**Background**
People who work at home want to exercise their legs in a small space and put the trainer away afterwards. We want a mini stepper: a small stair-climbing trainer that stands on the floor, with two pedals for a standing user. It should show the steps taken and the time. Our factory makes tubular steel and plastic household goods. Its circuit line places only packaged chips, and it has no press for metal powders.

**Goals**
- As one pedal sinks, the other rises by about the same amount.
- Each heel travels at least 100 mm.
- With a foot sinking at 0.15 m/s, the pedal pushes back with 400 to 800 N.
- A shoe sole 270 mm long and 100 mm wide rests wholly on a pedal.
- The reading needs no mains lead. The user can change the battery at home, but a child can't reach it by hand.

**Constraints**
- Volume: 100,000 a year.
- Factory cost: at most €30.
- User: up to 100 kg. One pedal carries 1,000 N at its middle, and nothing yields at 1.5 times that. The stepper doesn't tip under this load.
- Footprint: at most 350 mm wide and 420 mm long.
- Height: at most 250 mm with the pedals in any position, so that it slides under a bed.
- Mass: at most 7.5 kg ready for use, so that one hand can carry it.
- Duty: 20 minutes a day at 60 steps a minute, two million steps in all.
- Environment: heated rooms, sweat, and wooden floors that must not be marked.

---

**What the user's weight does**

Two cases size the structure. I take the middle of a pedal as 200 mm behind its pivot.

- One foot: 1,000 N on one pedal, held by that pedal's damper.
- Two feet at rest: 500 N on each pedal, held by the link between them.

**Getting a 120 mm step under a bed**

1. **Two levers on one axle.** Both pedals turn on a 25 mm axle, 144 mm above the floor, through a post at the toe end. They swing from 10.9° below level to 9.1° above, so a heel 346 mm out travels 2 × 346 × sin 10° = 120 mm. The raised heel reaches about 220 mm.

2. **A lying damper.** An upright damper under the arm would need about 85 mm of stroke. With 145 mm for its eyes, valves and seals, it would be 230 mm long when closed. At the bottom of the step the arm is only about 82 mm above the floor there. Raising the pivot by the missing 150 mm or so would break the height limit. So the damper runs from the front floor tube back to the arm, 10° to 31° above the floor. It strokes 45 mm. Its lever about the axle stays between 127 and 129 mm, so the step feels even.

3. **A tube frame.** A flat 2 mm sheet of 350 × 420 mm weighs 2.3 kg. The rear floor reaction bends it with 571 N × 320 mm = 183 N·m, or 780 MPa, so it fails. Two 38 × 1.5 mm floor tubes and a 40 × 30 × 1.5 mm spine weigh about 1.4 kg. The spine carries 183 N·m / 1,870 mm³ = 98 MPa. Stock tube also serves the cost limit.

**Making one pedal lift the other**

4. **Rope, not rocker.** A rocker between the arms would carry 1,700 N at 64 mm, or 109 N·m, which an 8 × 23 mm bar could take. But the arms and the rocker swing in different planes, so its two links need four ball joints. A wire rope round one pulley needs two swivelling eyes, and the cost limit decides for it.

5. **Rope loads.** The rope pulls on a plate about 59 mm below the axle: 500 × 200 / 59 = 1,700 N. The pulley's M10 bolt takes twice that, 3,400 N. A bracket and hanger as wide as the spine lead it into the spine's side walls. The 5 mm rope bends round an 86 mm circle, 17 times its diameter.

6. **Pivots.** Each arm turns on two nylon bushes with a 25.3 mm bore. The rope loads the inner one most: 1,700 × 45 / 54 = 1,400 N, over 25 × 14 mm, or 4 MPa. With one foot, up to 1,700 N acts some 65 mm outside the post, most at the bottom of the step. It bends the axle with 111 N·m, or 72 MPa. The axle is S355.

7. **Arms and pedals.** A 40 × 20 × 1.5 mm box carries the pedal. With one foot the bending makes 420 N × 200 mm / 1,100 mm³ = 76 MPa. The steel takes the bending, so the pedal can be ABS with 3 mm walls and ribs that bear on the arm. It is 118 mm wide at the heel, with about 300 mm from toe lip to heel.

**Resistance without a valve to adjust**

8. **Two tubes, fixed openings.** The entering rod displaces 3.5 ml of oil. A single-tube damper would need a floating piston and a gas charge to take it. An outer tube with an air pocket does so without either. Adjustment is left out for cost.

9. **The openings.** At 0.1 m/s the 25 mm bore displaces 49 ml/s. Two notches in a disc on the piston (0.88 mm²) and a 0.45 mm side port (0.16 mm²) pass it at 47 m/s. With a flow coefficient of 0.7 and oil of 870 kg/m³, that takes 2.0 MPa, or about 1,000 N. The port has 15% of the opening because the rod takes 16% of the bore.

10. **Strength and end stop.** A 100 kg user pushes the damper with 1,000 × 200 / 127 = 1,575 N, or 32 bar. The inner tube's 1 mm wall then carries 40 MPa. A rubber bumper on the rod ends the stroke 7 mm before the rod meets the foot valve. A slotted nylon guard stands about 2 mm off the outer tube and, with the pedal down, 3 mm off the floor.

**Counting steps**

11. **Magnet and reed switch.** A magnet on the left arm passes 4.5 mm from a sensor on the post. The two never touch, so they don't rub. The display sits in the post's top.

12. **A 3 V coin cell.** The packaged chip, which isn't drawn, runs on 3 V, so the cell is a CR2032. A lid with two screws keeps children from it.

**How 100,000 a year are made**

- Frame tubes, arms and sleeves: sawn from stock, coped where they meet, welded in jigs and powder-coated. The spine has a vent hole.
- Forks, bracket and plates: stamped, each in one thickness.
- Piston, rod guide and foot plug: die-cast zinc, as there is no powder press. They need draft and even walls.
- Damper base and cover: deep-drawn DC01.
- Rod: C45, ground and hard-chromed. Inner tube: honed.
- Rope eyes: forged in soft steel, then swaged on the rope.
- Pedals, pulley, nylon bushes, damper guards, caps and the counter's plastic parts: injection-moulded. The soft ones are TPE.
- Bought: screws, nuts, seals, rope, rope liners, inserts, magnet, reed switch, display, cell.

**Order of assembly**

1. Weld and coat the frame, arms and damper bodies.
2. Build the foot valve and inner tube into each damper body. Add 92 ml of oil and the rod assembly, then roll the rim over the cover. Push the guard over the rod's eye onto the body.
3. Push on the foot caps. Bolt in the pulley with the rope round it.
4. Fit the sensor and lead its wires up the post.
5. Fit bushes, plugs, magnet and pedals to the arms.
6. Slide spacers and arms on the axle, then screw on the washers and cap them.
7. Bolt on the rope eyes and dampers.
8. Build the counter, connect it and press it into the post.

**Check against the brief**

| Target | Verdict |
|---|---|
| Opposite motion | Met; the rising pedal runs up to 4% ahead |
| Heel travel 100 mm | Met, 120 mm; still short of a real stair |
| 400 to 800 N at 0.15 m/s | To be tested; about 600 N estimated |
| Sole 270 × 100 mm | Met for a sole with rounded ends; soles over about 300 mm overhang |
| Steps and time shown | Not shown yet: a four-digit display and a button are drawn, but the chip is still to be chosen and its program, which must count and time, still to be written |
| No mains lead; battery safe from children | Met; changing the cell takes a screwdriver |
| €30 | Not costed; stock tube, the rope link and fixed damper openings serve it, while the guards, the long floor tubes and the gusset add to the cost. The full parts list has to be priced before release |
| No yield at 1.5 × 1,000 N | **Missed** at the spine's weld to the post; the damper's cover, where the bumper lands, is to be tested, and the stress in the arm's 1.5 mm wall at the damper's fork is to be calculated |
| No tipping | Met, also for a foot on a pedal's edge. The foot caps reach from 137 to 168 mm, outside the pedal's edge at 152 mm. With floor tubes 25 mm shorter at each end, the caps would end at 143 mm, and a foot set down on the outer edge could tip the stepper. The rear tube stands 350 mm behind the axle, outside the pedal's heel end at 346 mm. At 320 mm, a user who steps on at the heel could tip the stepper backwards |
| 350 × 420 mm | Met, 336 mm wide and 30 + 350 + 23 = 403 mm long |
| Height 250 mm | Met, about 220 mm at the raised heel |
| 7.5 kg | Met: 6.5 kg of pieces, about 6.7 kg with oil and rope, which leaves 0.8 kg for the gusset |
| Two million steps | To be tested: rope, bushes and seals. The load on the welds changes at every step, so their fatigue is to be worked out and the gusset sized for it too |
| 20 minutes' use | To be tested: 1,000 N × 70 mm each second is up to 70 W of heat in the dampers. In 20 minutes each takes up to 42 kJ and can burn a hand, so a slotted nylon guard covers its body; the test must include the guard, which holds heat in, and show that it stays safe to touch and that the NBR seals stay below the 100 °C they bear. Uncooled, a damper's metal and oil, at about 0.4 kJ/K, would warm by some 105 K, past that limit. So the cooling must be worked out first, and a larger damper body or FKM seals chosen if it falls short |
| Floor not marked, sweat | Soft caps keep steel 4 mm off the floor; marking and the coats are to be tested |

The weld is the main weakness. At 1,000 N its corners are estimated at 200 to 235 MPa, so they yield locally at 1.5 times that.  The simple coped joint needs a gusset under the spine that brings them below 235 / 1.5 = 157 MPa at 1,000 N. Its size is to be worked out, and a load test must settle it before release.

To the buyer: the model that follows still has the joint without its gusset, which holds up its release.

design.py (build123d, millimetres) builds the pieces and their assembly, and ends with product, the parts list, where each made piece names the folder of its shop programs. Part 1 of 2:

FILE: design.py
"""Mini stepper: two pedals linked by a wire rope, an oil damper under each, and a step counter in the post."""

from math import acos, cos, degrees, hypot, radians, sin, sqrt, tan

from build123d import *


# Frame. The post stands on the origin; the heel end is toward -y.
WALL, POST_WALL = 1.5, 2  # of the frame's and arms' tubes
WIDTH, BASE = 336, 350  # over the foot caps; between the floor tubes. Both reach beyond the pedals, so that a foot on their edge can't tip the stepper
TUBE_D, CAP_D, CAP_L, CAP_END, CAP_RIBS = 38, 46, 31, 3, 14
TUBE_L, TUBE_Z = WIDTH - 2 * CAP_END, CAP_D / 2
POST_D, POST_TOP = 60, 181
SPINE_W, SPINE_H, SPINE_SLOPE, BOX_R = 40, 30, 22, 3
SPINE_FROM, SPINE_TO, VENT_AT, VENT_D = 12, 362, 280, 4  # along the spine from the rear tube
AXLE_D, AXLE_Z, AXLE_L, AXLE_HOLE, AXLE_THREAD = 25, 144, 238, 25.2, 18  # solid bar, tapped M8
SPACER_R, SPACER_X = 20, 46
HANGER_L, HANGER_WALL, HANGER_CUT = 50, 2, 32  # along the spine; its lower end is cut on a slant

# Arms and pedals, measured from the axle
PEDAL_X, LEFT_DOWN, RIGHT_DOWN = 93, 0.3, 1.5
SLEEVE_D, SLEEVE_L, BUSH_FLANGE, END_PLAY = 32, 68, 2, 1
ARM_W, ARM_H, ARM_TOP, ARM_FROM, ARM_TO = 40, 20, 4, -6, -322
ARM_UNDER = ARM_TOP - ARM_H
PEDAL_SCREWS, SCREW_HOLE, HEAD_HOLE = (-110, -285), 6.6, 11  # M6 through the arm's top wall
INSERT_D, INSERT_L, BOSS_D = 8, 10, 15  # the hole for an M6 heat-set insert, which is 8.7 over its knurl
DECK, SKIRT, HEEL_SKIRT, PEDAL_WALL, PEDAL_DRAFT = 19, -4, -26.5, 3, 1.5
HEEL_W, HEEL_Y, HEEL_TIP, HEEL_FLAT, TOE_W = 118, -301, -346, 55, 114
LIP_Y, LIP_T, LIP_H, LIP_ARC, LIP_CORNER, LIP_ROUND = -44, 20, 29, 110, 34, 8
TREAD_RIM, TREAD_DEPTH, DOT_D, DOT_H = 4, 0.6, 5.5, 1.4
DOT_COLUMNS, DOT_ROWS, DOT_PITCH_X, DOT_PITCH_Y, DOT_FIRST = 8, 18, 13.3, 15.5, -331
RIB_T, RIB_PITCH, RIB_COUNT, RIB_FIRST, RIB_NOTCH = 1.8, 35, 8, -75, 52
END_WASHER_D, END_WASHER_T = 34, 2

# Rope and pulley
PLATE_T, PLATE_TOP, PLATE_EAR, ROPE_BOLT = 4, -5, 13, (4, -60)
ROPE_D, ROPE_SLANT = 6, 10  # 5 mm 7 x 19 wire rope in a jacket that is stripped at both ends; it pulls 1700 N with 100 kg on the pedals
ROPE_BUSH_D, ROPE_BUSH_BORE, ROPE_BUSH_L, COLLAR_D, COLLAR_T = 9.95, 6.2, 8.8, 14, 1.5
LINER_BORE, LINER_FLANGE_D, LINER_T = 10, 18, 1  # ISO 3547 flanged bush 10 x 12 x 7
LUG_D, LUG_T, LUG_HOLE, LUG_L, LUG_NECK_R = 22, 6, LINER_BORE + 2 * LINER_T, 48, 15
BARREL_D, BARREL_BORE, BARREL_DEPTH, SWAGE_FLATS, SWAGE_BORE, SWAGE_L, SWAGE_LIP = 10, 5.2, 31, 9, 4.1, 26, 3
PULLEY_D, PULLEY_T, PULLEY_HUB, GROOVE_R, PULLEY_SPOKES = 102, 14, 17, 43, 6
PULLEY_Y, PULLEY_Z, PULLEY_TILT = -107, 54, 19
PULLEY_BUSH_D, PULLEY_BUSH_L, BUSH_WALL = 14, 17.6, 1.8
STRIP_T, BEND_R = 3, 3  # forks and pulley bracket
BRACKET_W, BRACKET_GAP, BRACKET_REACH, BRACKET_HOLE, BRACKET_LEAN = 25, 17.9, 57, 10.5, 8.5
FORK_W, FORK_GAP, FORK_REACH, FORK_HOLE = 18, 21, 25, 8.3
ARM_FORK_L, ARM_FORK_LEAN = 60, 43

# Damper, measured along it from the lower eye
DAMPER_X, DAMPER_Y = 96, -243
EYE_D, EYE_WALL, EYE_L, EYE_FLANGE = 26, 4, 17, 1.5
EYE_SLEEVE_D, EYE_SLEEVE_L = 12, 20.7
BODY_D, BODY_WALL, BODY_FROM, BODY_LIP = 38, 1, 21, 2.4
BASE_D, BASE_T, BASE_H, BASE_R = 35.7, 1.5, 13, 4.5
COVER_D, COVER_T, COVER_BOSS_D, COVER_BOSS_H, COVER_R, COVER_HOLE = 35.4, 1.5, 25, 16, 2, 11
COVER_RING, COVER_CORD, CRUSH = 32.5, 2, 2.75  # a triangular gland with legs of CRUSH squeezes the cord by a fifth
BORE, BORE_WALL, BORE_L, PORT_D, PORT_AT = 25, 1, 122, 0.45, 10
LEAD_IN, LEAD_IN_L = 0.5, 1.5  # for the O-rings, at both ends of the bore
ROD_D, ROD_L, ROD_TIP_D, ROD_TIP_L, ROD_THREAD = 9.9, 136, 6, 18, 12  # as ground; 9.94 with its chrome
PISTON_H, VALVE_PORTS, VALVE_PORT_R, GLAND_D, GLAND_W = 8, 6, 7.75, 21.8, 2.7
DISC_D, DISC_T, DISC_HOLE, BLEEDS, BLEED_W, BLEED_R = 22, 0.2, 6.1, 2, 2.2, 8  # about 1000 N inward at 0.1 m/s
FOOT_SEAT, FOOT_H, GUIDE_H, GUIDE_BORE = 6, 12, 10, 10
STEM_D, STEM_H, STEM_THREAD, VALVE_SPRING_D, VALVE_WIRE = 5.9, 5, 7, 7.5, 0.6  # the refill disc floats on the foot plug's stem
SEAL_H, SPRING_D, SPRING_WIRE, SPRING_L = 7, 19, 1.5, 17.5
BUMPER_D, BUMPER_L, BUMPER_GIVE = 24, 8.5, 1.5  # it gives so much under 100 kg on one pedal
FOOT_AT = EYE_D / 2 + BASE_T
GUIDE_AT = FOOT_AT + FOOT_SEAT + BORE_L
BODY_L = GUIDE_AT + GUIDE_H + COVER_T + BODY_WALL - BODY_FROM
GUARD_FROM, GUARD_D, GUARD_WALL, GUARD_NECK, GUARD_SLOT_L, GUARD_SLOT_W = 17, 46, 1.5, 32, 34, 4  # the neck slips over the rod's eye

# Counter, measured from the top of the post
TAB_X, TAB_T, TAB_W, TAB_HOLE, MAGNET_DROP = -51, 2, 24, 4.2, 34.5
HOLDER_D, HOLDER_H, STUD_D, MAGNET_D, MAGNET_H = 17, 9, 4, 12, 5
SENSOR_T, SENSOR_W, SENSOR_H, SENSOR_SCREW, SENSOR_PILOT = 7.5, 22, 18, 4, 2.6
REED_L, REED_DROP, REED_DEPTH = 14, 3, 2.6  # it lies along the magnet's path, and opens once a step as the magnet passes its middle
WIRE_Z, WIRE_HOLE = 93, 5
RIM_T, FACE_TOP, FACE_UNDER, CUP_DEPTH, CASE_D = 1.5, 4, 2, 18, 52.5
POST_GRIP, CASE_GRIP, NAIL_NOTCH = 0.9, 0.4, 12  # the cap stays in the post when the counter is prised out
LCD_W, LCD_H, LCD_T, LCD_Y, WINDOW_W, WINDOW_H, WINDOW_T = 32, 18, 2, 5, 31, 15, 0.8
ZEBRA_L, ZEBRA_T, ZEBRA_OFF, ZEBRA_SQUEEZE = 36, 2, 8, 0.8
BUTTON_W, BUTTON_H, BUTTON_Y, BUTTON_PROUD = 16, 8, -16, 0.6
BUTTON_FLANGE, BUTTON_PLAY, SWITCH_H, SWITCH_TRAVEL = 1.2, 0.4, 1.5, 0.25
BOARD_D, BOARD_T, BOARD_TOP, BOARD_HOLE = 49, 1.6, -4, 2.4
DISPLAY_SCREWS, LID_SCREWS = [(-20.5, LCD_Y), (20.5, LCD_Y)], [(-15, -15), (15, -15)]
BOARD_SCREWS = DISPLAY_SCREWS + LID_SCREWS
LID_WALL, LID_EAR_D, LID_EAR_T, LID_PLAY = 1.2, 5.6, 1.5, 0.5
WIRE_PADS, WIRE_PAD_HOLE = [(-19, -9), (-16, -9)], 1
CELL_D, CELL_H, CELL_Y = 20, 3.2, -8
CLIP_T, CLIP_R, CLIP_W, CLIP_GAP, CLIP_PRESS, CLIP_VENT = 0.3, 0.9, 10, 20.4, 0.45, 2.5
CLIP_PIN, CLIP_PIN_L, CLIP_HOLE, DIMPLE_D, DIMPLE_H, DIMPLE_X = 1.4, 2.5, 1.7, 1.5, 0.6, 4

GRIP = 0.6  # how much larger a soft plug or its ribs are than the seat
SLIP, SLIT = 0.1, 1.5  # a bush is so much smaller than its seat; the parts at its flange keep it in
LOW = (Align.CENTER, Align.CENTER, Align.MIN)
HIGH = (Align.CENTER, Align.CENTER, Align.MAX)


def outline(corners):
    """A face through corners (x, y) or (x, y, radius)."""
    with BuildSketch() as sketch:
        Polygon(*[c[:2] for c in corners], align=None)
        for x, y, radius in (c for c in corners if len(c) == 3):
            fillet(sketch.vertices().sort_by_distance((x, y))[0], radius)
    return sketch.sketch


def revolved(*corners):
    """A round body from its half section (r, z) or (r, z, radius)."""
    with BuildPart() as part:
        with BuildSketch(Plane.XZ):
            add(outline(corners))
        revolve(axis=Axis.Z)
    return part.part


def tube(d, wall, length):
    with BuildPart() as part:
        Cylinder(d / 2, length, align=LOW)
        Hole(d / 2 - wall)
    return part.part


def box_tube(w, h, y0, y1, z=0):
    """Box section along y."""
    with BuildPart() as part:
        with BuildSketch(Plane.XZ.offset(-y0)), Locations((0, z)):
            RectangleRounded(w, h, BOX_R)
            RectangleRounded(w - 2 * WALL, h - 2 * WALL, BOX_R - WALL, mode=Mode.SUBTRACT)
        extrude(amount=y0 - y1)
    return part.part


def clevis(gap, width, reach, hole, back=0, lean=0):
    """A strip bent to a U with round ears: its back lies on z = 0, and the bolt runs along x at z = reach. The ears' edges may lean out to a longer back."""
    with BuildPart() as part:
        with BuildSketch(Plane.XZ):
            for half, z, radius, mode in ((gap / 2 + STRIP_T, 0, BEND_R + STRIP_T, Mode.ADD), (gap / 2, STRIP_T, BEND_R, Mode.SUBTRACT)):
                add(outline([(-half, z, radius), (half, z, radius), (half, reach + width), (-half, reach + width)]), mode=mode)
        extrude(amount=width + back, both=True)
        with BuildSketch(Plane.YZ):
            if back:
                apex = reach + width / 2 / sin(radians(lean))
                shoulder = apex - back / 2 / tan(radians(lean))
                add(outline([(-back / 2, -1), (back / 2, -1), (back / 2, shoulder), (0, apex, width / 2), (-back / 2, shoulder)]))
            else:
                SlotCenterToCenter(2 * reach, width, rotation=90)
            with Locations((0, reach)):
                Circle(hole / 2, mode=Mode.SUBTRACT)
        extrude(amount=gap, both=True, mode=Mode.INTERSECT)
    return part.part


def flanged_bush(bore, d, length, flange_d, flange_t):
    """Slit, so that it goes into a raw tube whose bore is on the small side"""
    with BuildPart() as part:
        add(revolved((bore / 2, -flange_t), (flange_d / 2, -flange_t), (flange_d / 2, 0), (d / 2, 0), (d / 2, length - 1), (d / 2 - 0.4, length), (bore / 2 + 0.01 * (length + flange_t), length)))
        Box(SLIT, flange_d, 3 * length, align=(Align.CENTER, Align.MIN, Align.CENTER), mode=Mode.SUBTRACT)
    return part.part


# ---- Frame ----

def make_floor_tube():
    return tube(TUBE_D, WALL, TUBE_L)


def make_post():
    """Its origin lies on the front tube's axis."""
    with BuildPart() as part:
        add(tube(POST_D, POST_WALL, POST_TOP - TUBE_Z))
        with BuildSketch(Plane.YZ):
            Circle(TUBE_D / 2)
            with Locations((0, AXLE_Z - TUBE_Z)):
                Circle(AXLE_HOLE / 2)
        extrude(amount=POST_D, both=True, mode=Mode.SUBTRACT)
        with BuildSketch(Plane.YZ):
            with Locations((0, WIRE_Z - TUBE_Z)):
                Circle(WIRE_HOLE / 2)
            with Locations((0, AXLE_Z - MAGNET_DROP + SENSOR_SCREW - TUBE_Z)):
                Circle(SENSOR_PILOT / 2)
        extrude(amount=-POST_D, mode=Mode.SUBTRACT)
    return part.part


def make_spine():
    """It runs along y from the rear tube's axis, coped at both ends."""
    with BuildPart() as part:
        add(box_tube(SPINE_W, SPINE_H, SPINE_FROM, SPINE_TO))
        Cylinder(TUBE_D / 2, 2 * SPINE_W, rotation=(0, 90, 0), mode=Mode.SUBTRACT)
        with Locations((0, BASE / cos(radians(SPINE_SLOPE)), 0)):
            Cylinder(POST_D / 2, 4 * SPINE_H, rotation=(-SPINE_SLOPE, 0, 0), mode=Mode.SUBTRACT)
        with Locations((0, VENT_AT, 0)):
            Cylinder(VENT_D / 2, SPINE_H, align=HIGH, mode=Mode.SUBTRACT)
    return part.part


def make_axle():
    r, end = AXLE_D / 2, AXLE_L / 2
    with BuildPart() as part:
        add(revolved((0, 0), (r, 0), (r, end - 1), (r - 1, end), (4, end), (4, end - AXLE_THREAD), (3.4, end - AXLE_THREAD), (3.4, end - AXLE_THREAD - 4), (0, end - AXLE_THREAD - 6)))
        mirror(about=Plane.XY)
    return part.part


HANGER_BACK = BRACKET_REACH + HANGER_L / 2  # from the pulley's bolt to the hanger's middle
HANGER_MITRE = SPINE_SLOPE - PULLEY_TILT
PULLEY_DROP = (PULLEY_Y + BASE) * sin(radians(SPINE_SLOPE)) - (PULLEY_Z - TUBE_Z) * cos(radians(SPINE_SLOPE)) - SPINE_H / 2
HANGER_RISE = PULLEY_DROP / cos(radians(HANGER_MITRE)) - HANGER_BACK * tan(radians(HANGER_MITRE))


def make_hanger():
    """A wedge of box section, as wide as the spine, so that the pulley's pull goes into the spine's side walls"""
    with BuildPart() as part:
        with BuildSketch():
            RectangleRounded(SPINE_W, HANGER_L, BOX_R)
            RectangleRounded(SPINE_W - 2 * HANGER_WALL, HANGER_L - 2 * HANGER_WALL, BOX_R - HANGER_WALL, mode=Mode.SUBTRACT)
        extrude(amount=HANGER_L, both=True)
        split(bisect_by=Plane.XY.offset(HANGER_RISE).rotated((HANGER_MITRE, 0, 0)), keep=Keep.BOTTOM)
        split(bisect_by=Plane.XY.rotated((-HANGER_CUT, 0, 0)), keep=Keep.TOP)
    return part.part


def make_pulley_bracket():
    return clevis(BRACKET_GAP, BRACKET_W, BRACKET_REACH, BRACKET_HOLE, SPINE_W, BRACKET_LEAN)


def make_fork():
    return clevis(FORK_GAP, FORK_W, FORK_REACH, FORK_HOLE)


def make_foot_cap():
    """The mouth lies on z = 0, and stretches over the tube."""
    r, grip = CAP_D / 2, TUBE_D / 2 - 0.1
    with BuildPart() as part:
        with BuildSketch():
            Circle(r)
            with PolarLocations(r, CAP_RIBS, start_angle=180 / CAP_RIBS):
                Rectangle(1.6, 4.4, mode=Mode.SUBTRACT)
        extrude(amount=CAP_L, taper=0.6)
        add(revolved((r + 1, CAP_L - 5), (r - 1.5, CAP_L - 0.7, 4), (r - 4, CAP_L), (r + 1, CAP_L + 1)), mode=Mode.SUBTRACT)
        add(revolved((0, 0), (grip + 0.8, 0), (grip, 1.5), (grip - 0.3, CAP_L - CAP_END), (0, CAP_L - CAP_END)), mode=Mode.SUBTRACT)
    return part.part


def make_spacer():
    """A hollow hexagon that saddles the post and covers the axle's weld; z runs outward from the post's axis."""
    with BuildPart() as part:
        with BuildSketch(Plane.XY.offset(20)):
            RegularPolygon(SPACER_R + 0.3, 6)
        extrude(amount=SPACER_X - 20, taper=1)
        with BuildSketch(Plane.XY.offset(20)):
            RegularPolygon(SPACER_R - 1.8, 6)
        extrude(amount=SPACER_X - 23, taper=1, mode=Mode.SUBTRACT)
        Cylinder(POST_D / 2, 3 * SPACER_R, rotation=(0, 90, 0), mode=Mode.SUBTRACT)
        Cylinder(AXLE_D / 2 + 0.2, 2 * SPACER_X, align=LOW, mode=Mode.SUBTRACT)
    return part.part


# ---- Arms and pedals ----

def make_sleeve():
    return tube(SLEEVE_D, WALL, SLEEVE_L)


def make_arm():
    with BuildPart() as part:
        add(box_tube(ARM_W, ARM_H, ARM_FROM, ARM_TO, ARM_TOP - ARM_H / 2))
        Cylinder(SLEEVE_D / 2, 2 * ARM_W, rotation=(0, 90, 0), mode=Mode.SUBTRACT)
        with Locations(*[Pos(0, y, ARM_UNDER) * Rot(180, 0, 0) for y in PEDAL_SCREWS]):
            CounterBoreHole(SCREW_HOLE / 2, HEAD_HOLE / 2, 2 * WALL)
    return part.part


def make_arm_fork():
    """Its long back spreads the damper's thrust along the arm's thin wall."""
    return clevis(FORK_GAP, FORK_W, FORK_REACH, FORK_HOLE, ARM_FORK_L, ARM_FORK_LEAN)


def hanging_plate(corners, hole_at, hole_d, t):
    """A flat plate that is notched to fit under the sleeve."""
    with BuildPart() as part:
        with BuildSketch():
            add(outline(corners))
            Circle(SLEEVE_D / 2, mode=Mode.SUBTRACT)
            fillet(vertices().filter_by(lambda v: abs(hypot(v.X, v.Y) - SLEEVE_D / 2) < 0.01), 1)
            with Locations(hole_at):
                Circle(hole_d / 2, mode=Mode.SUBTRACT)
        extrude(amount=t)
    return part.part


def make_rope_plate():
    (y, z), ear = ROPE_BOLT, PLATE_EAR
    return hanging_plate([(y + ear, PLATE_TOP, 3), (-55, PLATE_TOP, 3), (-55, ARM_UNDER, 5), (y - 6, z - ear, ear), (y + ear, z - ear, ear)], ROPE_BOLT, 6.4, PLATE_T)


def make_magnet_tab():
    half = TAB_W / 2
    return hanging_plate([(half, 0), (-half, 0), (-half, -MAGNET_DROP - half, half - 1), (half, -MAGNET_DROP - half, half - 1)], (0, -MAGNET_DROP), TAB_HOLE, TAB_T)


def make_pivot_bush():
    return flanged_bush(AXLE_D + 0.3, SLEEVE_D - 2 * WALL - SLIP, 14, SLEEVE_D, BUSH_FLANGE)


def make_end_washer():
    return tube(END_WASHER_D, (END_WASHER_D - 8.4) / 2, END_WASHER_T)


def make_dome_cap():
    """Its bead snaps behind the end washer, which lies on z = 0"""
    r, t = END_WASHER_D / 2, END_WASHER_T
    return revolved((r + 0.2, -1.8), (r + 1.7, -1.8), (r + 0.6, 12, 8), (0, 13), (0, 11.4), (r - 1.1, 10.4, 6.4), (r - 0.6, t), (r + 0.02, t), (r + 0.06, 0.1), (r - 0.45, -0.4), (r - 0.45, -0.7))


def make_arm_plug():
    w, h = ARM_W - 2 * WALL + GRIP, ARM_H - 2 * WALL + GRIP
    with BuildPart() as part:
        with BuildSketch():
            RectangleRounded(ARM_W, ARM_H, BOX_R)
        extrude(amount=-2)
        with BuildSketch():
            RectangleRounded(w, h, BOX_R - WALL + GRIP / 2)
        extrude(amount=3)
        extrude(faces().sort_by(Axis.Z)[-1], amount=9, taper=3)
        with BuildSketch(Plane.XY.offset(12)):
            RectangleRounded(w - 4, h - 4, 1)
        extrude(amount=-12, taper=1, mode=Mode.SUBTRACT)
    return part.part


def pedal_deck(inset, low, top):
    """The deck's outline as a drafted slab; its toe end lies inside the lip."""
    heel, toe, arc = HEEL_W / 2 - inset, TOE_W / 2 - inset, LIP_ARC + LIP_T / 2
    toe_y = LIP_Y - LIP_ARC + sqrt(arc**2 - toe**2)
    with BuildPart() as part:
        with BuildSketch(Plane.XY.offset(top)):
            with BuildLine():
                ThreePointArc((-heel, HEEL_Y), (0, HEEL_TIP + inset), (heel, HEEL_Y))
                Line((heel, HEEL_Y), (toe, toe_y))
                ThreePointArc((toe, toe_y), (0, LIP_Y + LIP_T / 2), (-toe, toe_y))
                Line((-toe, toe_y), (-heel, HEEL_Y))
            make_face()
        extrude(amount=low - top)
        draft(faces().filter_by(Axis.Z, reverse=True), Plane.XY.offset(top), PEDAL_DRAFT)
    return part.part


def pedal_lip(inset):
    """The curved toe lip with its rounded rim."""
    low, top, slope = SKIRT - 5, DECK + LIP_H - inset, tan(radians(PEDAL_DRAFT))
    half, near, far = TOE_W / 2 + 0.6 - inset, LIP_ARC + inset, LIP_ARC + LIP_T - inset
    down, up = (DECK - low) * slope, (top - DECK) * slope
    with BuildPart() as part:
        with BuildSketch(Plane.XZ):
            add(outline([(-half - down, low), (half + down, low), (half - up, top, LIP_CORNER - inset), (-half + up, top, LIP_CORNER - inset)]))
        extrude(amount=LIP_ARC)
        with Locations(Pos(0, LIP_Y - LIP_ARC)):
            add(revolved((near - down, low), (far + down, low), (far - up - 5 * slope, top + 5), (near + up + 5 * slope, top + 5)), mode=Mode.INTERSECT)
        fillet(edges().filter_by(lambda e: e.center().Z > low + 1 and abs((e % 0.5).Y) < 0.9), LIP_ROUND - inset)
    return part.part


def pedal_underside():
    """All that lies below the pedal's rim: the skirt drops at the heel, and is notched for the arm at the toe."""
    flat, side = HEEL_FLAT / 2, HEEL_W / 2 - PEDAL_WALL
    with BuildPart() as part:
        with Locations((0, 0, SKIRT)):
            Box(400, 900, 100, align=HIGH)
        with BuildSketch(Plane.XZ.offset(-HEEL_Y - 20)):
            with BuildLine():
                Polyline((0, DECK), (side, DECK), (side, SKIRT))
                ThreePointArc((side, SKIRT), (40, SKIRT - 7.5), (flat, HEEL_SKIRT))
                Line((flat, HEEL_SKIRT), (0, HEEL_SKIRT))
                mirror(about=Plane.YZ)
            make_face()
        extrude(amount=200, mode=Mode.SUBTRACT)
        with BuildSketch(Plane.XZ.offset(-LIP_Y)), Locations((0, SKIRT)):
            Trapezoid(RIB_NOTCH, ARM_TOP - SKIRT, 80, align=(Align.CENTER, Align.MIN))
        extrude(amount=-200)
    return part.part

def make_pedal():
    tread = DECK - TREAD_DEPTH
    ceiling = tread - PEDAL_WALL
    with BuildPart() as room:  # ribs and bosses
        add(pedal_deck(PEDAL_WALL, HEEL_SKIRT - 2, ceiling))
        with BuildSketch(Plane.XY.offset(ceiling)), Locations(*[(0, RIB_FIRST - k * RIB_PITCH) for k in range(RIB_COUNT)]):
            Rectangle(2 * HEEL_W, RIB_T)
        extrude(amount=ARM_TOP - ceiling, taper=0.6, mode=Mode.SUBTRACT)
        with BuildSketch(Plane.XY.offset(ceiling)), Locations((0, RIB_FIRST - (RIB_COUNT - 1) * RIB_PITCH / 2)):
            with GridLocations(ARM_W + RIB_T + 0.2, 0, 2, 1):
                Rectangle(RIB_T, (RIB_COUNT - 1) * RIB_PITCH + 6)
        extrude(amount=SKIRT + 1 - ceiling, taper=0.6, mode=Mode.SUBTRACT)
        with Locations(*[(0, y, ARM_TOP) for y in PEDAL_SCREWS]):
            Cone(BOSS_D / 2, BOSS_D / 2 + 0.2, ceiling - ARM_TOP, align=LOW, mode=Mode.SUBTRACT)
            Cone(INSERT_D / 2, INSERT_D / 2 - 0.11, ceiling - ARM_TOP, align=LOW)
        add(pedal_lip(PEDAL_WALL))
    columns = [(k - (DOT_COLUMNS - 1) / 2) * DOT_PITCH_X for k in range(DOT_COLUMNS)]
    dots = [(x, DOT_FIRST + row * DOT_PITCH_Y, tread) for x in columns for row in range(DOT_ROWS) if row >= abs(x) / DOT_PITCH_X - 1.6]
    with BuildPart() as part:
        add(pedal_deck(0, HEEL_SKIRT - 1, DECK))
        fillet(edges().group_by(Axis.Z)[-1].sort_by(Axis.Y)[:3], 2)
        add(pedal_deck(TREAD_RIM, tread, DECK + 1), mode=Mode.SUBTRACT)
        add(pedal_lip(0))
        add(room.part, mode=Mode.SUBTRACT)
        add(pedal_underside(), mode=Mode.SUBTRACT)
        with Locations(*dots):
            add(revolved((0, 0), (DOT_D / 2, 0), (DOT_D / 2 - 1, DOT_H, 2), (0, DOT_H)))
    return part.part


# ---- Rope and pulley ----

def make_pulley():
    r, t, hub, bore, groove, rim = PULLEY_D / 2, PULLEY_T / 2, PULLEY_HUB / 2, PULLEY_BUSH_D / 2 + 0.2, ROPE_D / 2 + 0.3, GROOVE_R - ROPE_D / 2
    with BuildPart() as part:
        add(revolved((bore, 0), (r, 0), (r, t, 0.8), (rim + 1.5, t, 3), (rim - 4, 1.5, 2), (bore + 3, 1.5, 0.6), (bore + 2.8, hub), (bore, hub)))
        with BuildSketch(Plane.XY.offset(1)), PolarLocations(rim / 2 + 5, PULLEY_SPOKES, start_angle=30), GridLocations(0, 3.2, 1, 3):
            Rectangle(rim - 6, 1.5)
        extrude(amount=t - 1.5, taper=1)
        mirror(about=Plane.XY)
        add(revolved((rim, -groove + 0.6, 2.5), (r + 1, -groove - 1.8), (r + 1, groove + 1.8), (rim, groove - 0.6, 2.5)), mode=Mode.SUBTRACT)
    return part.part


def make_pulley_bush():
    return tube(PULLEY_BUSH_D, BUSH_WALL, PULLEY_BUSH_L)


def make_rope_bush():
    """The bolt clamps its collar on the rope plate, so that the bush takes the rope's bending."""
    bore, r, collar = ROPE_BUSH_BORE / 2, ROPE_BUSH_D / 2, COLLAR_D / 2
    return revolved((bore, 0), (collar, 0), (collar, COLLAR_T), (r, COLLAR_T, 0.2), (r, ROPE_BUSH_L), (bore, ROPE_BUSH_L))


def rope_eye_forging():
    """A flattened ball with a shank along z. The flats lie aslant, square to the bolt, while the shank points from their middle to the pulley."""
    r, face = BARREL_D / 2, sqrt(LUG_D**2 - LUG_T**2) / 2
    with BuildPart() as part:
        with BuildSketch(Plane.XZ):
            Circle(LUG_D / 2)
            add(outline([(0, 0), (r, 0), (r, LUG_L - 0.6, 1), (0, LUG_L)]))
            split(bisect_by=Plane.YZ)
            fillet(vertices().sort_by_distance((r, LUG_D / 2))[0], LUG_NECK_R)
        revolve(axis=Axis.Z)
        with Locations(*[Rot(0, side * 90 - ROPE_SLANT, 0) * Pos(0, 0, LUG_T / 2) for side in (-1, 1)]):
            add(revolved((0, 0), (face + 1.5, 0, 3), (2 * face + 1.5, face), (0, face)), mode=Mode.SUBTRACT)
    return part.part


def make_rope_eye(swaged=True):
    """Its barrel is swaged to a hexagon on the bare wires."""
    with BuildPart() as part:
        add(rope_eye_forging())
        Cylinder(LUG_HOLE / 2, LUG_D, rotation=(0, 90 - ROPE_SLANT, 0), mode=Mode.SUBTRACT)
        r, floor = BARREL_BORE / 2, LUG_L - BARREL_DEPTH
        add(revolved((0, floor - 1.5), (r, floor), (r, LUG_L), (0, LUG_L)), mode=Mode.SUBTRACT)
        if swaged:
            with BuildSketch(Plane.XY.offset(LUG_L - SWAGE_LIP)):
                Circle(BARREL_D)
                RegularPolygon(SWAGE_FLATS / 2, 6, major_radius=False, mode=Mode.SUBTRACT)
            extrude(amount=-SWAGE_L, mode=Mode.SUBTRACT)
            with BuildSketch(Plane.XY.offset(LUG_L - SWAGE_LIP)):
                Circle(r + 0.5)
                Circle(SWAGE_BORE / 2, mode=Mode.SUBTRACT)
            extrude(amount=-SWAGE_L)
    return part.part


# ---- Damper ----

def make_damper_eye():
    return tube(EYE_D, EYE_WALL, EYE_L)


def make_eye_bush():
    return flanged_bush(EYE_SLEEVE_D + 0.2, EYE_D - 2 * EYE_WALL - SLIP, EYE_L / 2 - 0.5, 21, EYE_FLANGE)


def make_eye_sleeve():
    """The bolt clamps the fork on it, and the eye's bushes turn on it"""
    return tube(EYE_SLEEVE_D, BUSH_WALL, EYE_SLEEVE_L)


def make_outer_tube():
    """Its rim is rolled over the cover until the parts inside are tight."""
    r, bore, under = BODY_D / 2, BODY_D / 2 - BODY_WALL, BODY_L - BODY_WALL
    return revolved((bore, 0), (r, 0), (r, BODY_L, BODY_WALL + 0.4), (bore - BODY_LIP, BODY_L), (bore - BODY_LIP, under), (bore, under, 0.4))


def make_damper_base():
    r, t = BASE_D / 2, BASE_T
    return revolved((0, 0), (r, 0, BASE_R + t), (r, BASE_H), (r - t, BASE_H), (r - t, t, BASE_R), (0, t))


def make_damper_cover():
    """The underside of its brim lies on z = 0."""
    r, boss, hole, t, h, small = COVER_D / 2, COVER_BOSS_D / 2, COVER_HOLE / 2, COVER_T, COVER_BOSS_H, COVER_R
    return revolved((r, 0), (r, t), (boss, t, small), (boss, h + t, small + t), (hole, h + t), (hole, h), (boss - t, h, small), (boss - t, 0, small + t))


def make_damper_guard():
    """It keeps hands off the hot damper. Its shoulder lands on the outer tube's rim, four ribs grip the tube, and air rises through slots too narrow for a finger."""
    r, t, neck, grip = GUARD_D / 2, GUARD_WALL, GUARD_NECK / 2, BODY_D / 2 - 0.05
    seat, top = BODY_FROM + BODY_L - GUARD_FROM, GUIDE_AT + GUIDE_H + COVER_BOSS_H + COVER_T - GUARD_FROM
    with BuildPart() as part:
        add(revolved((r - t, 0), (r, 0), (r - 0.7, seat + t, 2), (neck + t, seat + t), (neck + t, top), (neck, top), (neck + 0.1, seat), (r - t - 0.7, seat)))
        with PolarLocations(grip + 1.3, 4, start_angle=45):
            Box(3.5, 1.6, seat, align=LOW)
        Cone(grip + 0.2, grip, seat, align=LOW, mode=Mode.SUBTRACT)
        with BuildSketch(Plane.XZ), Locations((0, seat / 2)), GridLocations(2 * GUARD_SLOT_W, GUARD_SLOT_L + 8, 3, 3):
            SlotOverall(GUARD_SLOT_L, GUARD_SLOT_W, rotation=90)
        extrude(amount=r, both=True, mode=Mode.SUBTRACT)
    return part.part


def make_inner_tube():
    with BuildPart() as part:
        r = BORE / 2
        add(revolved((r + LEAD_IN, 0), (r + BORE_WALL, 0), (r + BORE_WALL, BORE_L), (r + LEAD_IN, BORE_L), (r, BORE_L - LEAD_IN_L), (r, LEAD_IN_L)))
        with Locations(Plane.YZ.offset(BORE / 2 + BORE_WALL).location * Pos(0, PORT_AT)):
            Hole(PORT_D / 2, 2 * BORE_WALL)
    return part.part


def make_rod():
    """The shoulder for the piston lies on z = 0."""
    r, tip = ROD_D / 2, ROD_TIP_D / 2
    return revolved((0, -ROD_TIP_L), (tip - 0.6, -ROD_TIP_L), (tip, 0.6 - ROD_TIP_L), (tip, 0), (r - 0.3, 0), (r, 0.8), (r, ROD_L - ROD_TIP_L), (0, ROD_L - ROD_TIP_L))


def valve_ports(depth):
    """The ring channel in a valve face on z = 0, and the ports that run down from it."""
    r = VALVE_PORT_R
    with BuildPart() as part:
        add(revolved((r - 1.6, 0), (r - 1.5, -1), (r + 1.5, -1), (r + 1.6, 0)))
        with PolarLocations(r, VALVE_PORTS):
            Cone(1.1, 1.4, depth, align=HIGH)
    return part.part


def gland(r, z):
    """The corners of an O-ring's groove about the height z, upward."""
    return (r, z - GLAND_W / 2), (GLAND_D / 2, z - GLAND_W / 2), (GLAND_D / 2, z + GLAND_W / 2), (r, z + GLAND_W / 2)


def make_piston():
    """Its valve face lies on z = 0. Die-cast, where most are sintered"""
    r, h = BORE / 2 - 0.1, PISTON_H
    with BuildPart() as part:
        add(revolved((3.3, -h), (r, -h), *gland(r, -h / 2), (r, 0), (3.05, 0)))
        add(valve_ports(h), mode=Mode.SUBTRACT)
    return part.part


def make_foot_plug(tapped=True):
    """It stands on the base and seals the inner tube's end; oil passes the notches in its flange."""
    r, spigot, stem, top = BASE_D / 2 - BASE_T - 0.15, BORE / 2 - 0.05, STEM_D / 2, FOOT_H + STEM_H
    with BuildPart() as part:
        add(revolved((0, FOOT_SEAT - 0.5), (3.2, FOOT_SEAT - 0.5, 1), (3.4, 0), (5.6, 0), (5.8, FOOT_SEAT - 2, 0.4), (r - 0.05, FOOT_SEAT - 2), (r, FOOT_SEAT), (spigot, FOOT_SEAT),
                     *gland(spigot, (FOOT_SEAT + FOOT_H) / 2), (spigot, FOOT_H), (stem, FOOT_H), (stem - 0.1, top), (0, top)))
        with Locations((0, 0, FOOT_H)):
            add(valve_ports(FOOT_H - FOOT_SEAT + 2), mode=Mode.SUBTRACT)
        with PolarLocations(r + 2, 4, start_angle=45):
            Cone(4.2, 4, FOOT_SEAT, align=LOW, mode=Mode.SUBTRACT)
        if tapped:
            with Locations((0, 0, top - STEM_THREAD)):
                add(revolved((0, -2.25), (1.25, -1.5), (1.25, 0), (1.5, 0), (1.5, STEM_THREAD), (0, STEM_THREAD)), mode=Mode.SUBTRACT)
    return part.part


def make_guide():
    """It sits on the inner tube at z = 0; its chamfer presses the O-ring on both cover and outer tube. Die-cast, where most are sintered"""
    wall, spigot, bore, h = BODY_D / 2 - BODY_WALL, BORE / 2 - 0.05, GUIDE_BORE / 2, GUIDE_H
    with BuildPart() as part:
        add(revolved((bore, -7), (7, -7), (7.2, -3, 0.5), (spigot, -3), (spigot, 0), (wall - 0.1, 0), (wall - 0.25, h - CRUSH + 0.25), (wall - CRUSH, h), (13.9, h), (13.6, 2.5, 0.3),
                     (10.5, 2.5), (10.3, -0.5, 0.4), (7.3, -0.5, 0.4), (7, 5), (bore, 5)))
        with PolarLocations(13.5, 2):
            Cone(0.85, 1, h, align=LOW, mode=Mode.SUBTRACT)
    return part.part


def make_valve_disc():
    return tube(DISC_D, (DISC_D - DISC_HOLE) / 2, DISC_T)


def make_bleed_disc():
    with BuildPart() as part:
        add(make_valve_disc())
        with BuildSketch(), PolarLocations(BLEED_R + 3, BLEEDS):
            SlotOverall(6, BLEED_W)
        extrude(amount=DISC_T, mode=Mode.SUBTRACT)
    return part.part


def make_valve_spring():
    """A coil that shuts the refill disc with 1 N, so that 0.1 bar lifts it; drawn as a ring"""
    return tube(VALVE_SPRING_D, VALVE_WIRE, STEM_H - DISC_T)


def make_seal_spring():
    """A coil that presses the rod seal with 24 N; drawn as a ring"""
    return tube(SPRING_D, SPRING_WIRE, SPRING_L)


def make_bumper():
    """Rubber of 90 Shore A on the rod, saddled on its eye and flat beside the fork's ears: it lands on the cover and stops the heel 13 mm above the rear tube."""
    bore, r = (ROD_D - GRIP) / 2, BUMPER_D / 2
    with BuildPart() as part:
        add(revolved((bore, 0), (r, 0, 1), (r, BUMPER_L + 4), (bore + 2.5, BUMPER_L + 4), (bore + 2.5, BUMPER_L), (bore, BUMPER_L - 2.5)))
        with Locations((0, 0, BUMPER_L + EYE_D / 2)):
            Cylinder(EYE_D / 2, 2 * BUMPER_D, rotation=(0, 90, 0), mode=Mode.SUBTRACT)
        Box(FORK_GAP - 2, BUMPER_D + 2, 2 * EYE_D, mode=Mode.INTERSECT)
    return part.part


# ---- Counter ----

def make_magnet_holder():
    """A cup on the tab at z = 0; its stud is heat-staked behind the tab."""
    r, stud, seat, floor = HOLDER_D / 2, STUD_D / 2, MAGNET_D / 2 + 0.03, HOLDER_H - MAGNET_H
    return revolved((0, -TAB_T - 2), (3.8, -TAB_T - 2, 1.8), (3.8, -TAB_T), (stud, -TAB_T), (stud, 0), (r, 0), (r - 0.2, HOLDER_H, 0.8),
                    (seat + 0.06, HOLDER_H), (seat, floor), (4.5, floor), (4.4, 2), (0, 2))


def make_sensor_housing():
    """Its face lies on z = 0 and its open back on the post; y runs up."""
    with BuildPart() as part:
        with BuildSketch(Plane.XY.offset(-SENSOR_T - 3)):
            RectangleRounded(SENSOR_W, SENSOR_H, 2)
        extrude(amount=SENSOR_T + 3, taper=1)
        with BuildSketch(Plane.XY.offset(-SENSOR_T - 3)):
            RectangleRounded(SENSOR_W - 3, SENSOR_H - 3, 0.8)
        extrude(amount=SENSOR_T + 1.5, taper=1, mode=Mode.SUBTRACT)
        with Locations((0, SENSOR_SCREW)):
            add(revolved((0, -1), (4.4, -1), (4.2, -SENSOR_T - 3), (0, -SENSOR_T - 3)))
            CounterBoreHole(1.6, 3, 3)
        with Locations((0, -SENSOR_H / 2, -1.5)):
            Box(4, 5, 2 * SENSOR_T, align=HIGH, mode=Mode.SUBTRACT)
        with Locations((0, 0, -SENSOR_T - POST_D / 2)):
            Cylinder(POST_D / 2, 2 * SENSOR_H, rotation=(90, 0, 0), mode=Mode.SUBTRACT)
    return part.part


def make_counter_cap():
    """A soft cup whose ribs grip the post outside and the counter inside; only its rim is seen."""
    r, bore, seat, floor = POST_D / 2, POST_D / 2 - POST_WALL, CASE_D / 2, 1.5 - CUP_DEPTH
    with BuildPart() as part:
        add(revolved((10, -CUP_DEPTH), (bore - 0.6, -CUP_DEPTH, 2.5), (bore - 0.2, 0), (r, 0), (r, RIM_T, 0.5), (seat + 0.3, RIM_T), (seat - 0.1, floor, 1), (10, floor)))
        with PolarLocations(bore + POST_GRIP / 2 - 1, 12, start_angle=15):
            Cone(0.7, 1, CUP_DEPTH - 4, align=HIGH)
        with PolarLocations(seat - CASE_GRIP / 2 + 0.7, 6):
            Cone(0.9, 0.7, 0.5 - floor, align=HIGH)
        with Locations((0, r, RIM_T)):
            Box(NAIL_NOTCH, 12, 0.7, align=HIGH, mode=Mode.SUBTRACT)
    return part.part


def display_nest(more, lean):
    """The display and its two connector strips in plan, grown by more, standing under the case's face."""
    with BuildPart() as part:
        with BuildSketch(Plane.XY.offset(FACE_UNDER)), Locations((0, LCD_Y)):
            Rectangle(LCD_W + more, LCD_H + more)
            with GridLocations(0, 2 * ZEBRA_OFF, 1, 2):
                Rectangle(ZEBRA_L + more, ZEBRA_T + more)
        extrude(amount=BOARD_TOP + 0.5 - FACE_UNDER)
        draft(faces().filter_by(Axis.Z, reverse=True), Plane.XY.offset(FACE_UNDER), lean)
    return part.part


def make_counter_case():
    r, grip = POST_D / 2 - 0.5, CASE_D / 2
    with BuildPart() as part:
        add(revolved((0, FACE_TOP), (r - 4, FACE_TOP), (r, FACE_TOP - 1), (r, RIM_T), (grip, RIM_T), (grip - 0.15, -8), (grip - 1.3, -8), (grip - 1.45, FACE_UNDER), (0, FACE_UNDER)))
        add(display_nest(2.8, -0.6))
        add(display_nest(0.15, 0.6), mode=Mode.SUBTRACT)
        with Locations(*[(x, y, BOARD_TOP) for x, y in BOARD_SCREWS]):
            add(revolved((0.9, 0), (2.4, 0), (2.5, FACE_UNDER - BOARD_TOP), (0.83, FACE_UNDER - BOARD_TOP)))
        with BuildSketch(Plane.XY.offset(FACE_TOP)), Locations((0, LCD_Y)):
            RectangleRounded(WINDOW_W + 0.2, WINDOW_H + 0.2, 2.1)
        extrude(amount=-WINDOW_T, mode=Mode.SUBTRACT)
        with BuildSketch(Plane.XY.offset(FACE_TOP)):
            with Locations((0, LCD_Y)):
                RectangleRounded(WINDOW_W - 4, WINDOW_H - 4, 1)
            with Locations((0, BUTTON_Y)):
                SlotOverall(BUTTON_W + 0.4, BUTTON_H + 0.4)
        extrude(amount=FACE_UNDER - FACE_TOP, mode=Mode.SUBTRACT)
    return part.part


def make_window():
    with BuildPart() as part:
        with BuildSketch():
            RectangleRounded(WINDOW_W, WINDOW_H, 2)
        extrude(amount=WINDOW_T)
    return part.part


def make_button():
    """The top of its flange lies on z = 0, a little under the case's face, and its stem stands on the switch."""
    with BuildPart() as part:
        with BuildSketch():
            SlotOverall(BUTTON_W + 2.4, BUTTON_H + 2.4)
        extrude(amount=-BUTTON_FLANGE)
        with BuildSketch():
            SlotOverall(BUTTON_W, BUTTON_H)
        extrude(amount=FACE_TOP - FACE_UNDER + BUTTON_PLAY + BUTTON_PROUD, taper=0.6)
        fillet(edges().group_by(Axis.Z)[-1], 0.6)
        with BuildSketch(Plane.XY.offset(-BUTTON_FLANGE)):
            SlotOverall(BUTTON_W - 2.6, BUTTON_H - 2.6)
        extrude(amount=BUTTON_FLANGE + 1.4, mode=Mode.SUBTRACT)
        with Locations((0, 0, 1.4)):
            Cone(1, 1.15, 1.4 + FACE_UNDER - BUTTON_PLAY - BOARD_TOP - SWITCH_H, align=HIGH)
    return part.part


CLIP_PINS = [(side * (CLIP_GAP + CLIP_T) / 2, CELL_Y) for side in (-1, 1)]


def make_board():
    with BuildPart() as part:
        Cylinder(BOARD_D / 2, BOARD_T, align=LOW)
        for places, d in ((BOARD_SCREWS, BOARD_HOLE), (CLIP_PINS, CLIP_HOLE), (WIRE_PADS, WIRE_PAD_HOLE)):
            with Locations(*places):
                Cylinder(d / 2, BOARD_T, align=LOW, mode=Mode.SUBTRACT)
    return part.part


CLIP_H = CELL_H - CLIP_PRESS + DIMPLE_H + CLIP_T


def make_cell_clip():
    """The plus contact: a springy bridge whose dimples press the cell on the board's minus pad. Its back lies on z = 0."""
    with BuildPart() as part:
        with BuildSketch(Plane.XZ):
            for half, z, radius, mode in ((CLIP_GAP / 2 + CLIP_T, 0, CLIP_R + CLIP_T, Mode.ADD), (CLIP_GAP / 2, CLIP_T, CLIP_R, Mode.SUBTRACT)):
                add(outline([(-half, z, radius), (half, z, radius), (half, CLIP_H + CLIP_PIN_L), (-half, CLIP_H + CLIP_PIN_L)]), mode=mode)
        extrude(amount=CLIP_W / 2, both=True)
        with Locations((0, 0, CLIP_H)), GridLocations(0, CLIP_W + CLIP_PIN, 1, 2):
            Box(2 * CLIP_GAP, CLIP_W, CLIP_PIN_L, align=LOW, mode=Mode.SUBTRACT)
        Hole(CLIP_VENT / 2)
        for z, mode in ((CLIP_T, Mode.ADD), (0, Mode.SUBTRACT)):
            with Locations((-DIMPLE_X, 0, z), (DIMPLE_X, 0, z)):
                Cone(DIMPLE_D / 2 + DIMPLE_H, DIMPLE_D / 2, DIMPLE_H, align=LOW, mode=mode)
    return part.part


def make_cell_lid():
    """It shuts the coin cell in, so that only a screwdriver reaches it, and keeps it under the clip. Its rim lies on the board at z = 0"""
    with BuildPart() as part:
        with BuildSketch():
            SlotCenterPoint((0, LID_SCREWS[0][1]), LID_SCREWS[0], LID_EAR_D)
            with Locations(*LID_SCREWS):
                Circle(BOARD_HOLE / 2, mode=Mode.SUBTRACT)
        extrude(amount=-LID_EAR_T)
        for more, mode in ((LID_PLAY + LID_WALL, Mode.ADD), (LID_PLAY, Mode.SUBTRACT)):
            with BuildSketch(), Locations((0, CELL_Y)):
                Circle(CELL_D / 2 + more)
                RectangleRounded(CLIP_GAP + 2 + 2 * more, CLIP_W + 2 * more, more + 0.5)
            cup = extrude(amount=-CLIP_H - more, mode=Mode.PRIVATE)
            add(cup.solid().draft(cup.faces().filter_by(Axis.Z, reverse=True), Plane.XY, -1), mode=mode)
    return part.part

# ---- Bought parts ----

def screw(d, length, head_d, head_h, socket, point=0.6, dome=0.8):
    """A round head, with a hexagon socket, or a cross recess if socket is 0."""
    with BuildPart() as part:
        add(revolved((0, -length), (max(d / 2 - point, 0.1 * d), -length), (d / 2, point - length), (d / 2, 0), (head_d / 2, 0), (head_d / 2, head_h, dome * head_h), (0, head_h)))
        with BuildSketch(Plane.XY.offset(head_h)):
            if socket:
                RegularPolygon(socket / 2, 6, major_radius=False)
            else:
                Rectangle(head_d / 2, d / 5)
                Rectangle(d / 5, head_d / 2)
        extrude(amount=-0.6 * head_h, mode=Mode.SUBTRACT)
    return part.part


def hexagon(flats, height):
    with BuildPart() as part:
        with BuildSketch():
            RegularPolygon(flats / 2, 6, major_radius=False)
        extrude(amount=height)
        add(revolved((0, 0), (flats / 2, 0), (0.6 * flats, 0.08 * flats), (0.6 * flats, height - 0.08 * flats), (flats / 2, height), (0, height)), mode=Mode.INTERSECT)
    return part.part


def hex_bolt(d, length, flats, head_h):
    with BuildPart() as part:
        add(hexagon(flats, head_h))
        Cylinder(d / 2, length, align=HIGH)
    return part.part


def lock_nut(d, flats, height, overall):
    with BuildPart() as part:
        add(hexagon(flats, height))
        add(revolved((0, height), (0.47 * flats, height), (0.4 * flats, overall), (0, overall)))
        Hole(d / 2)
    return part.part


def washer(bore, d, t):
    return tube(d, (d - bore) / 2, t)

def block(w, h, t):
    with BuildPart() as part:
        Box(w, h, t, align=LOW)
    return part.part


def disc(d, h):
    return revolved((0, 0), (d / 2, 0), (d / 2, h), (0, h))


def o_ring(bore, cord):
    with BuildPart() as part:
        Torus((bore + cord) / 2, cord / 2)
    return part.part


def liner():
    bore, r, flange = LINER_BORE / 2, LUG_HOLE / 2 + 0.02, LINER_FLANGE_D / 2
    return revolved((bore, 0), (r, 0), (r, LUG_T), (flange, LUG_T), (flange, LUG_T + LINER_T), (bore, LUG_T + LINER_T))


def pedal_insert():
    """Drawn at the root of its knurl, which melts into the boss"""
    r = INSERT_D / 2 + 0.04
    return revolved((3, 0), (r, 0), (r - 0.1, -INSERT_L), (3, -INSERT_L))


def rod_seal():
    r, lip = COVER_BOSS_D / 2 - COVER_T + 0.1, ROD_D / 2 - 0.3
    return revolved((lip, 1), (lip + 1.3, 1), (lip + 1.8, 4.5), (8, 4.5), (8, 0), (r, 0), (r, SEAL_H, COVER_R), (lip + 0.5, SEAL_H))


def grommet():
    """It guards the sensor's wires in the post's hole"""
    r = WIRE_HOLE / 2
    return revolved((1.5, -0.8), (r + 1, -0.8, 0.5), (r + 1, 0), (r + 0.1, 0), (r + 0.1, POST_WALL + 0.2), (r + 0.5, POST_WALL + 0.2), (r - 0.3, 4), (1.5, 4))


def switch_body():
    with BuildPart() as part:
        Box(5.2, 5.2, 0.9, align=LOW)
        with Locations((0, 0, 0.9)):
            Hole(1.05, 0.3 + SWITCH_TRAVEL)
    return part.part


if __name__ == "__main__":
    SIDES = (-1, 1)  # left, right
    X, Y, Z = Vector(1, 0, 0), Vector(0, 1, 0), Vector(0, 0, 1)

    def toward(side):
        """Turns a piece's z toward -x or +x."""
        return Rot(0, 90 * side, 0)

    def at(place, x=0, y=0, z=0):
        return (place * Pos(x, y, z)).position

    def way(place, x=0, y=0, z=0):
        return at(place, x, y, z) - place.position

    axle = Pos(0, 0, AXLE_Z)
    arm = {-1: axle * Rot(LEFT_DOWN, 0, 0), 1: axle * Rot(RIGHT_DOWN, 0, 0)}
    pedal = {s: arm[s] * Pos(s * PEDAL_X, 0, 0) for s in SIDES}
    spine = Pos(0, -BASE, TUBE_Z) * Rot(SPINE_SLOPE, 0, 0)
    pulley = Pos(0, PULLEY_Y, PULLEY_Z) * Rot(PULLEY_TILT, 0, 0)
    upright = Plane.YZ.location
    sleeve_from = SPACER_X + END_PLAY / 2 + BUSH_FLANGE
    plate_x = PEDAL_X - ARM_W / 2 - PLATE_T
    rope_bolt = {s: arm[s] * Pos(s * plate_x, *ROPE_BOLT) * toward(-s) for s in SIDES}
    lug_from = (COLLAR_T + ROPE_BUSH_L - LUG_T - LINER_T) / 2
    eye_at = {s: at(rope_bolt[s], z=lug_from + LUG_T / 2) for s in SIDES}
    rope_eye = {s: Plane(eye_at[s], x_dir=X * -s, z_dir=(0, PULLEY_Y - eye_at[s].Y, PULLEY_Z - eye_at[s].Z)).location * Rot(0, ROPE_SLANT, 0) for s in SIDES}
    lower = {s: Vector(s * DAMPER_X, -TUBE_D / 2 - FORK_REACH, TUBE_Z) for s in SIDES}
    upper = {s: at(arm[s], s * DAMPER_X, DAMPER_Y, ARM_UNDER - FORK_REACH) for s in SIDES}
    damper = {s: Plane(lower[s], x_dir=X, z_dir=upper[s] - lower[s]).location for s in SIDES}
    rod_end = {s: Plane(upper[s], x_dir=X, z_dir=upper[s] - lower[s]).location for s in SIDES}
    eyes = [(s, end[s]) for end in (damper, rod_end) for s in SIDES]
    shoulder = {s: rod_end[s] * Pos(0, 0, ROD_TIP_L - ROD_L - EYE_D / 2) for s in SIDES}
    stem = FOOT_AT + FOOT_H + STEM_H
    seal = GUIDE_AT + GUIDE_H + COVER_BOSS_H - SEAL_H
    fork_half = FORK_GAP / 2 + STRIP_T
    magnet = arm[-1] * Pos(TAB_X, 0, -MAGNET_DROP) * toward(1)
    sensor = Plane((-POST_D / 2 - SENSOR_T, 0, AXLE_Z - MAGNET_DROP), x_dir=-Y, z_dir=-X).location
    top = Pos(0, 0, POST_TOP)
    board = top * Pos(0, 0, BOARD_TOP - BOARD_T)
    switch = top * Pos(0, BUTTON_Y, BOARD_TOP)
    flip = Rot(180, 0, 0)

    def copies(piece, places):
        return [place * piece for place in places]

    def in_dampers(piece, z):
        return copies(piece, [damper[s] * Pos(0, 0, z) for s in SIDES])

    def on_rods(piece, z, turn=Rot()):
        return copies(piece, [shoulder[s] * Pos(0, 0, z) * turn for s in SIDES])

    def on_axle(piece, x):
        return copies(piece, [axle * toward(s) * Pos(0, 0, x) for s in SIDES])

    def on_rope_bolts(piece, z, turn=Rot()):
        return copies(piece, [rope_bolt[s] * Pos(0, 0, z) * turn for s in SIDES])

    m6_nut, m6_washer, valve_disc = lock_nut(6, 10, 5.2, 7), washer(6.4, 12, 1.6), make_valve_disc()
    assembly = Compound(children=[
        *copies(make_floor_tube(), [Pos(-TUBE_L / 2, y, TUBE_Z) * toward(1) for y in (0, -BASE)]),  # Floor tube
        Pos(0, 0, TUBE_Z) * make_post(),  # Post
        spine * make_spine(),  # Spine
        axle * toward(1) * make_axle(),  # Axle
        pulley * Pos(0, -HANGER_BACK, 0) * make_hanger(),  # Hanger
        pulley * Pos(0, -BRACKET_REACH, 0) * Plane(origin=(0, 0, 0), x_dir=Z, z_dir=Y).location * make_pulley_bracket(),  # Pulley bracket
        *copies(make_fork(), [Pos(s * DAMPER_X, -TUBE_D / 2, TUBE_Z) * Rot(90, 0, 0) for s in SIDES]),  # Fork
        *copies(make_arm_fork(), [arm[s] * Pos(s * DAMPER_X, DAMPER_Y, ARM_UNDER) * flip for s in SIDES]),  # Arm fork
        *copies(make_foot_cap(), [Pos(s * (WIDTH / 2 - CAP_L), y, TUBE_Z) * toward(s) for y in (0, -BASE) for s in SIDES]),  # Foot cap
        *on_axle(make_spacer(), 0),  # Spacer
        *on_axle(make_sleeve(), sleeve_from),  # Sleeve
        *copies(make_arm(), pedal.values()),  # Arm
        *copies(make_rope_plate(), [arm[s] * Pos(s * (plate_x + PLATE_T / 2) - PLATE_T / 2, 0, 0) * upright for s in SIDES]),  # Rope plate
        arm[-1] * Pos(TAB_X - TAB_T, 0, 0) * upright * make_magnet_tab(),  # Magnet tab
        *copies(make_pivot_bush(), [axle * toward(s) * end for s in SIDES for end in (Pos(0, 0, sleeve_from), Pos(0, 0, sleeve_from + SLEEVE_L) * flip)]),  # Pivot bush
        *on_axle(make_end_washer(), AXLE_L / 2),  # End washer
        *on_axle(washer(8.1, 14.8, 2), AXLE_L / 2 + END_WASHER_T),  # Split washer
        *on_axle(screw(8, 16, 14, 4.4, 5), AXLE_L / 2 + END_WASHER_T + 2),  # Axle screw
        *on_axle(make_dome_cap(), AXLE_L / 2),  # Dome cap
        *copies(make_arm_plug(), [pedal[s] * Pos(0, ARM_TO, ARM_TOP - ARM_H / 2) * Rot(-90, 0, 0) for s in SIDES]),  # Arm plug
        *copies(make_pedal(), pedal.values()),  # Pedal
        *copies(pedal_insert(), [pedal[s] * Pos(0, y, ARM_TOP) * flip for s in SIDES for y in PEDAL_SCREWS]),  # Pedal insert
        *copies(washer(6.1, 9.9, 1.6), [pedal[s] * Pos(0, y, ARM_TOP - WALL) * flip for s in SIDES for y in PEDAL_SCREWS]),  # Pedal washer
        *copies(screw(6, 12, 10, 6, 5, dome=0.1), [pedal[s] * Pos(0, y, ARM_TOP - WALL - 1.6) * flip for s in SIDES for y in PEDAL_SCREWS]),  # Pedal screw
        pulley * make_pulley(),  # Pulley
        pulley * Pos(0, 0, -PULLEY_BUSH_L / 2) * make_pulley_bush(),  # Pulley bush
        pulley * flip * Pos(0, 0, BRACKET_GAP / 2 + STRIP_T) * hex_bolt(10, 40, 16, 6.4),  # Pulley bolt
        pulley * Pos(0, 0, BRACKET_GAP / 2 + STRIP_T) * lock_nut(10, 16, 8.4, 11.4),  # Pulley nut
        *copies(make_rope_eye(), rope_eye.values()),  # Rope eye
        *on_rope_bolts(liner(), lug_from),  # Rope liner
        *on_rope_bolts(make_rope_bush(), 0),  # Rope bush
        *on_rope_bolts(m6_washer, ROPE_BUSH_L),  # Rope washer
        *on_rope_bolts(m6_nut, ROPE_BUSH_L + 1.6),  # Rope nut
        *on_rope_bolts(screw(6, 25, 10.5, 3.3, 4), -PLATE_T, flip),  # Rope bolt
        *copies(make_damper_eye(), [eye * toward(1) * Pos(0, 0, -EYE_L / 2) for s, eye in eyes]),  # Damper eye
        *copies(make_eye_bush(), [eye * toward(-end) * Pos(0, 0, -EYE_L / 2) for s, eye in eyes for end in SIDES]),  # Eye bush
        *copies(make_eye_sleeve(), [eye * toward(1) * Pos(0, 0, -EYE_SLEEVE_L / 2) for s, eye in eyes]),  # Eye sleeve
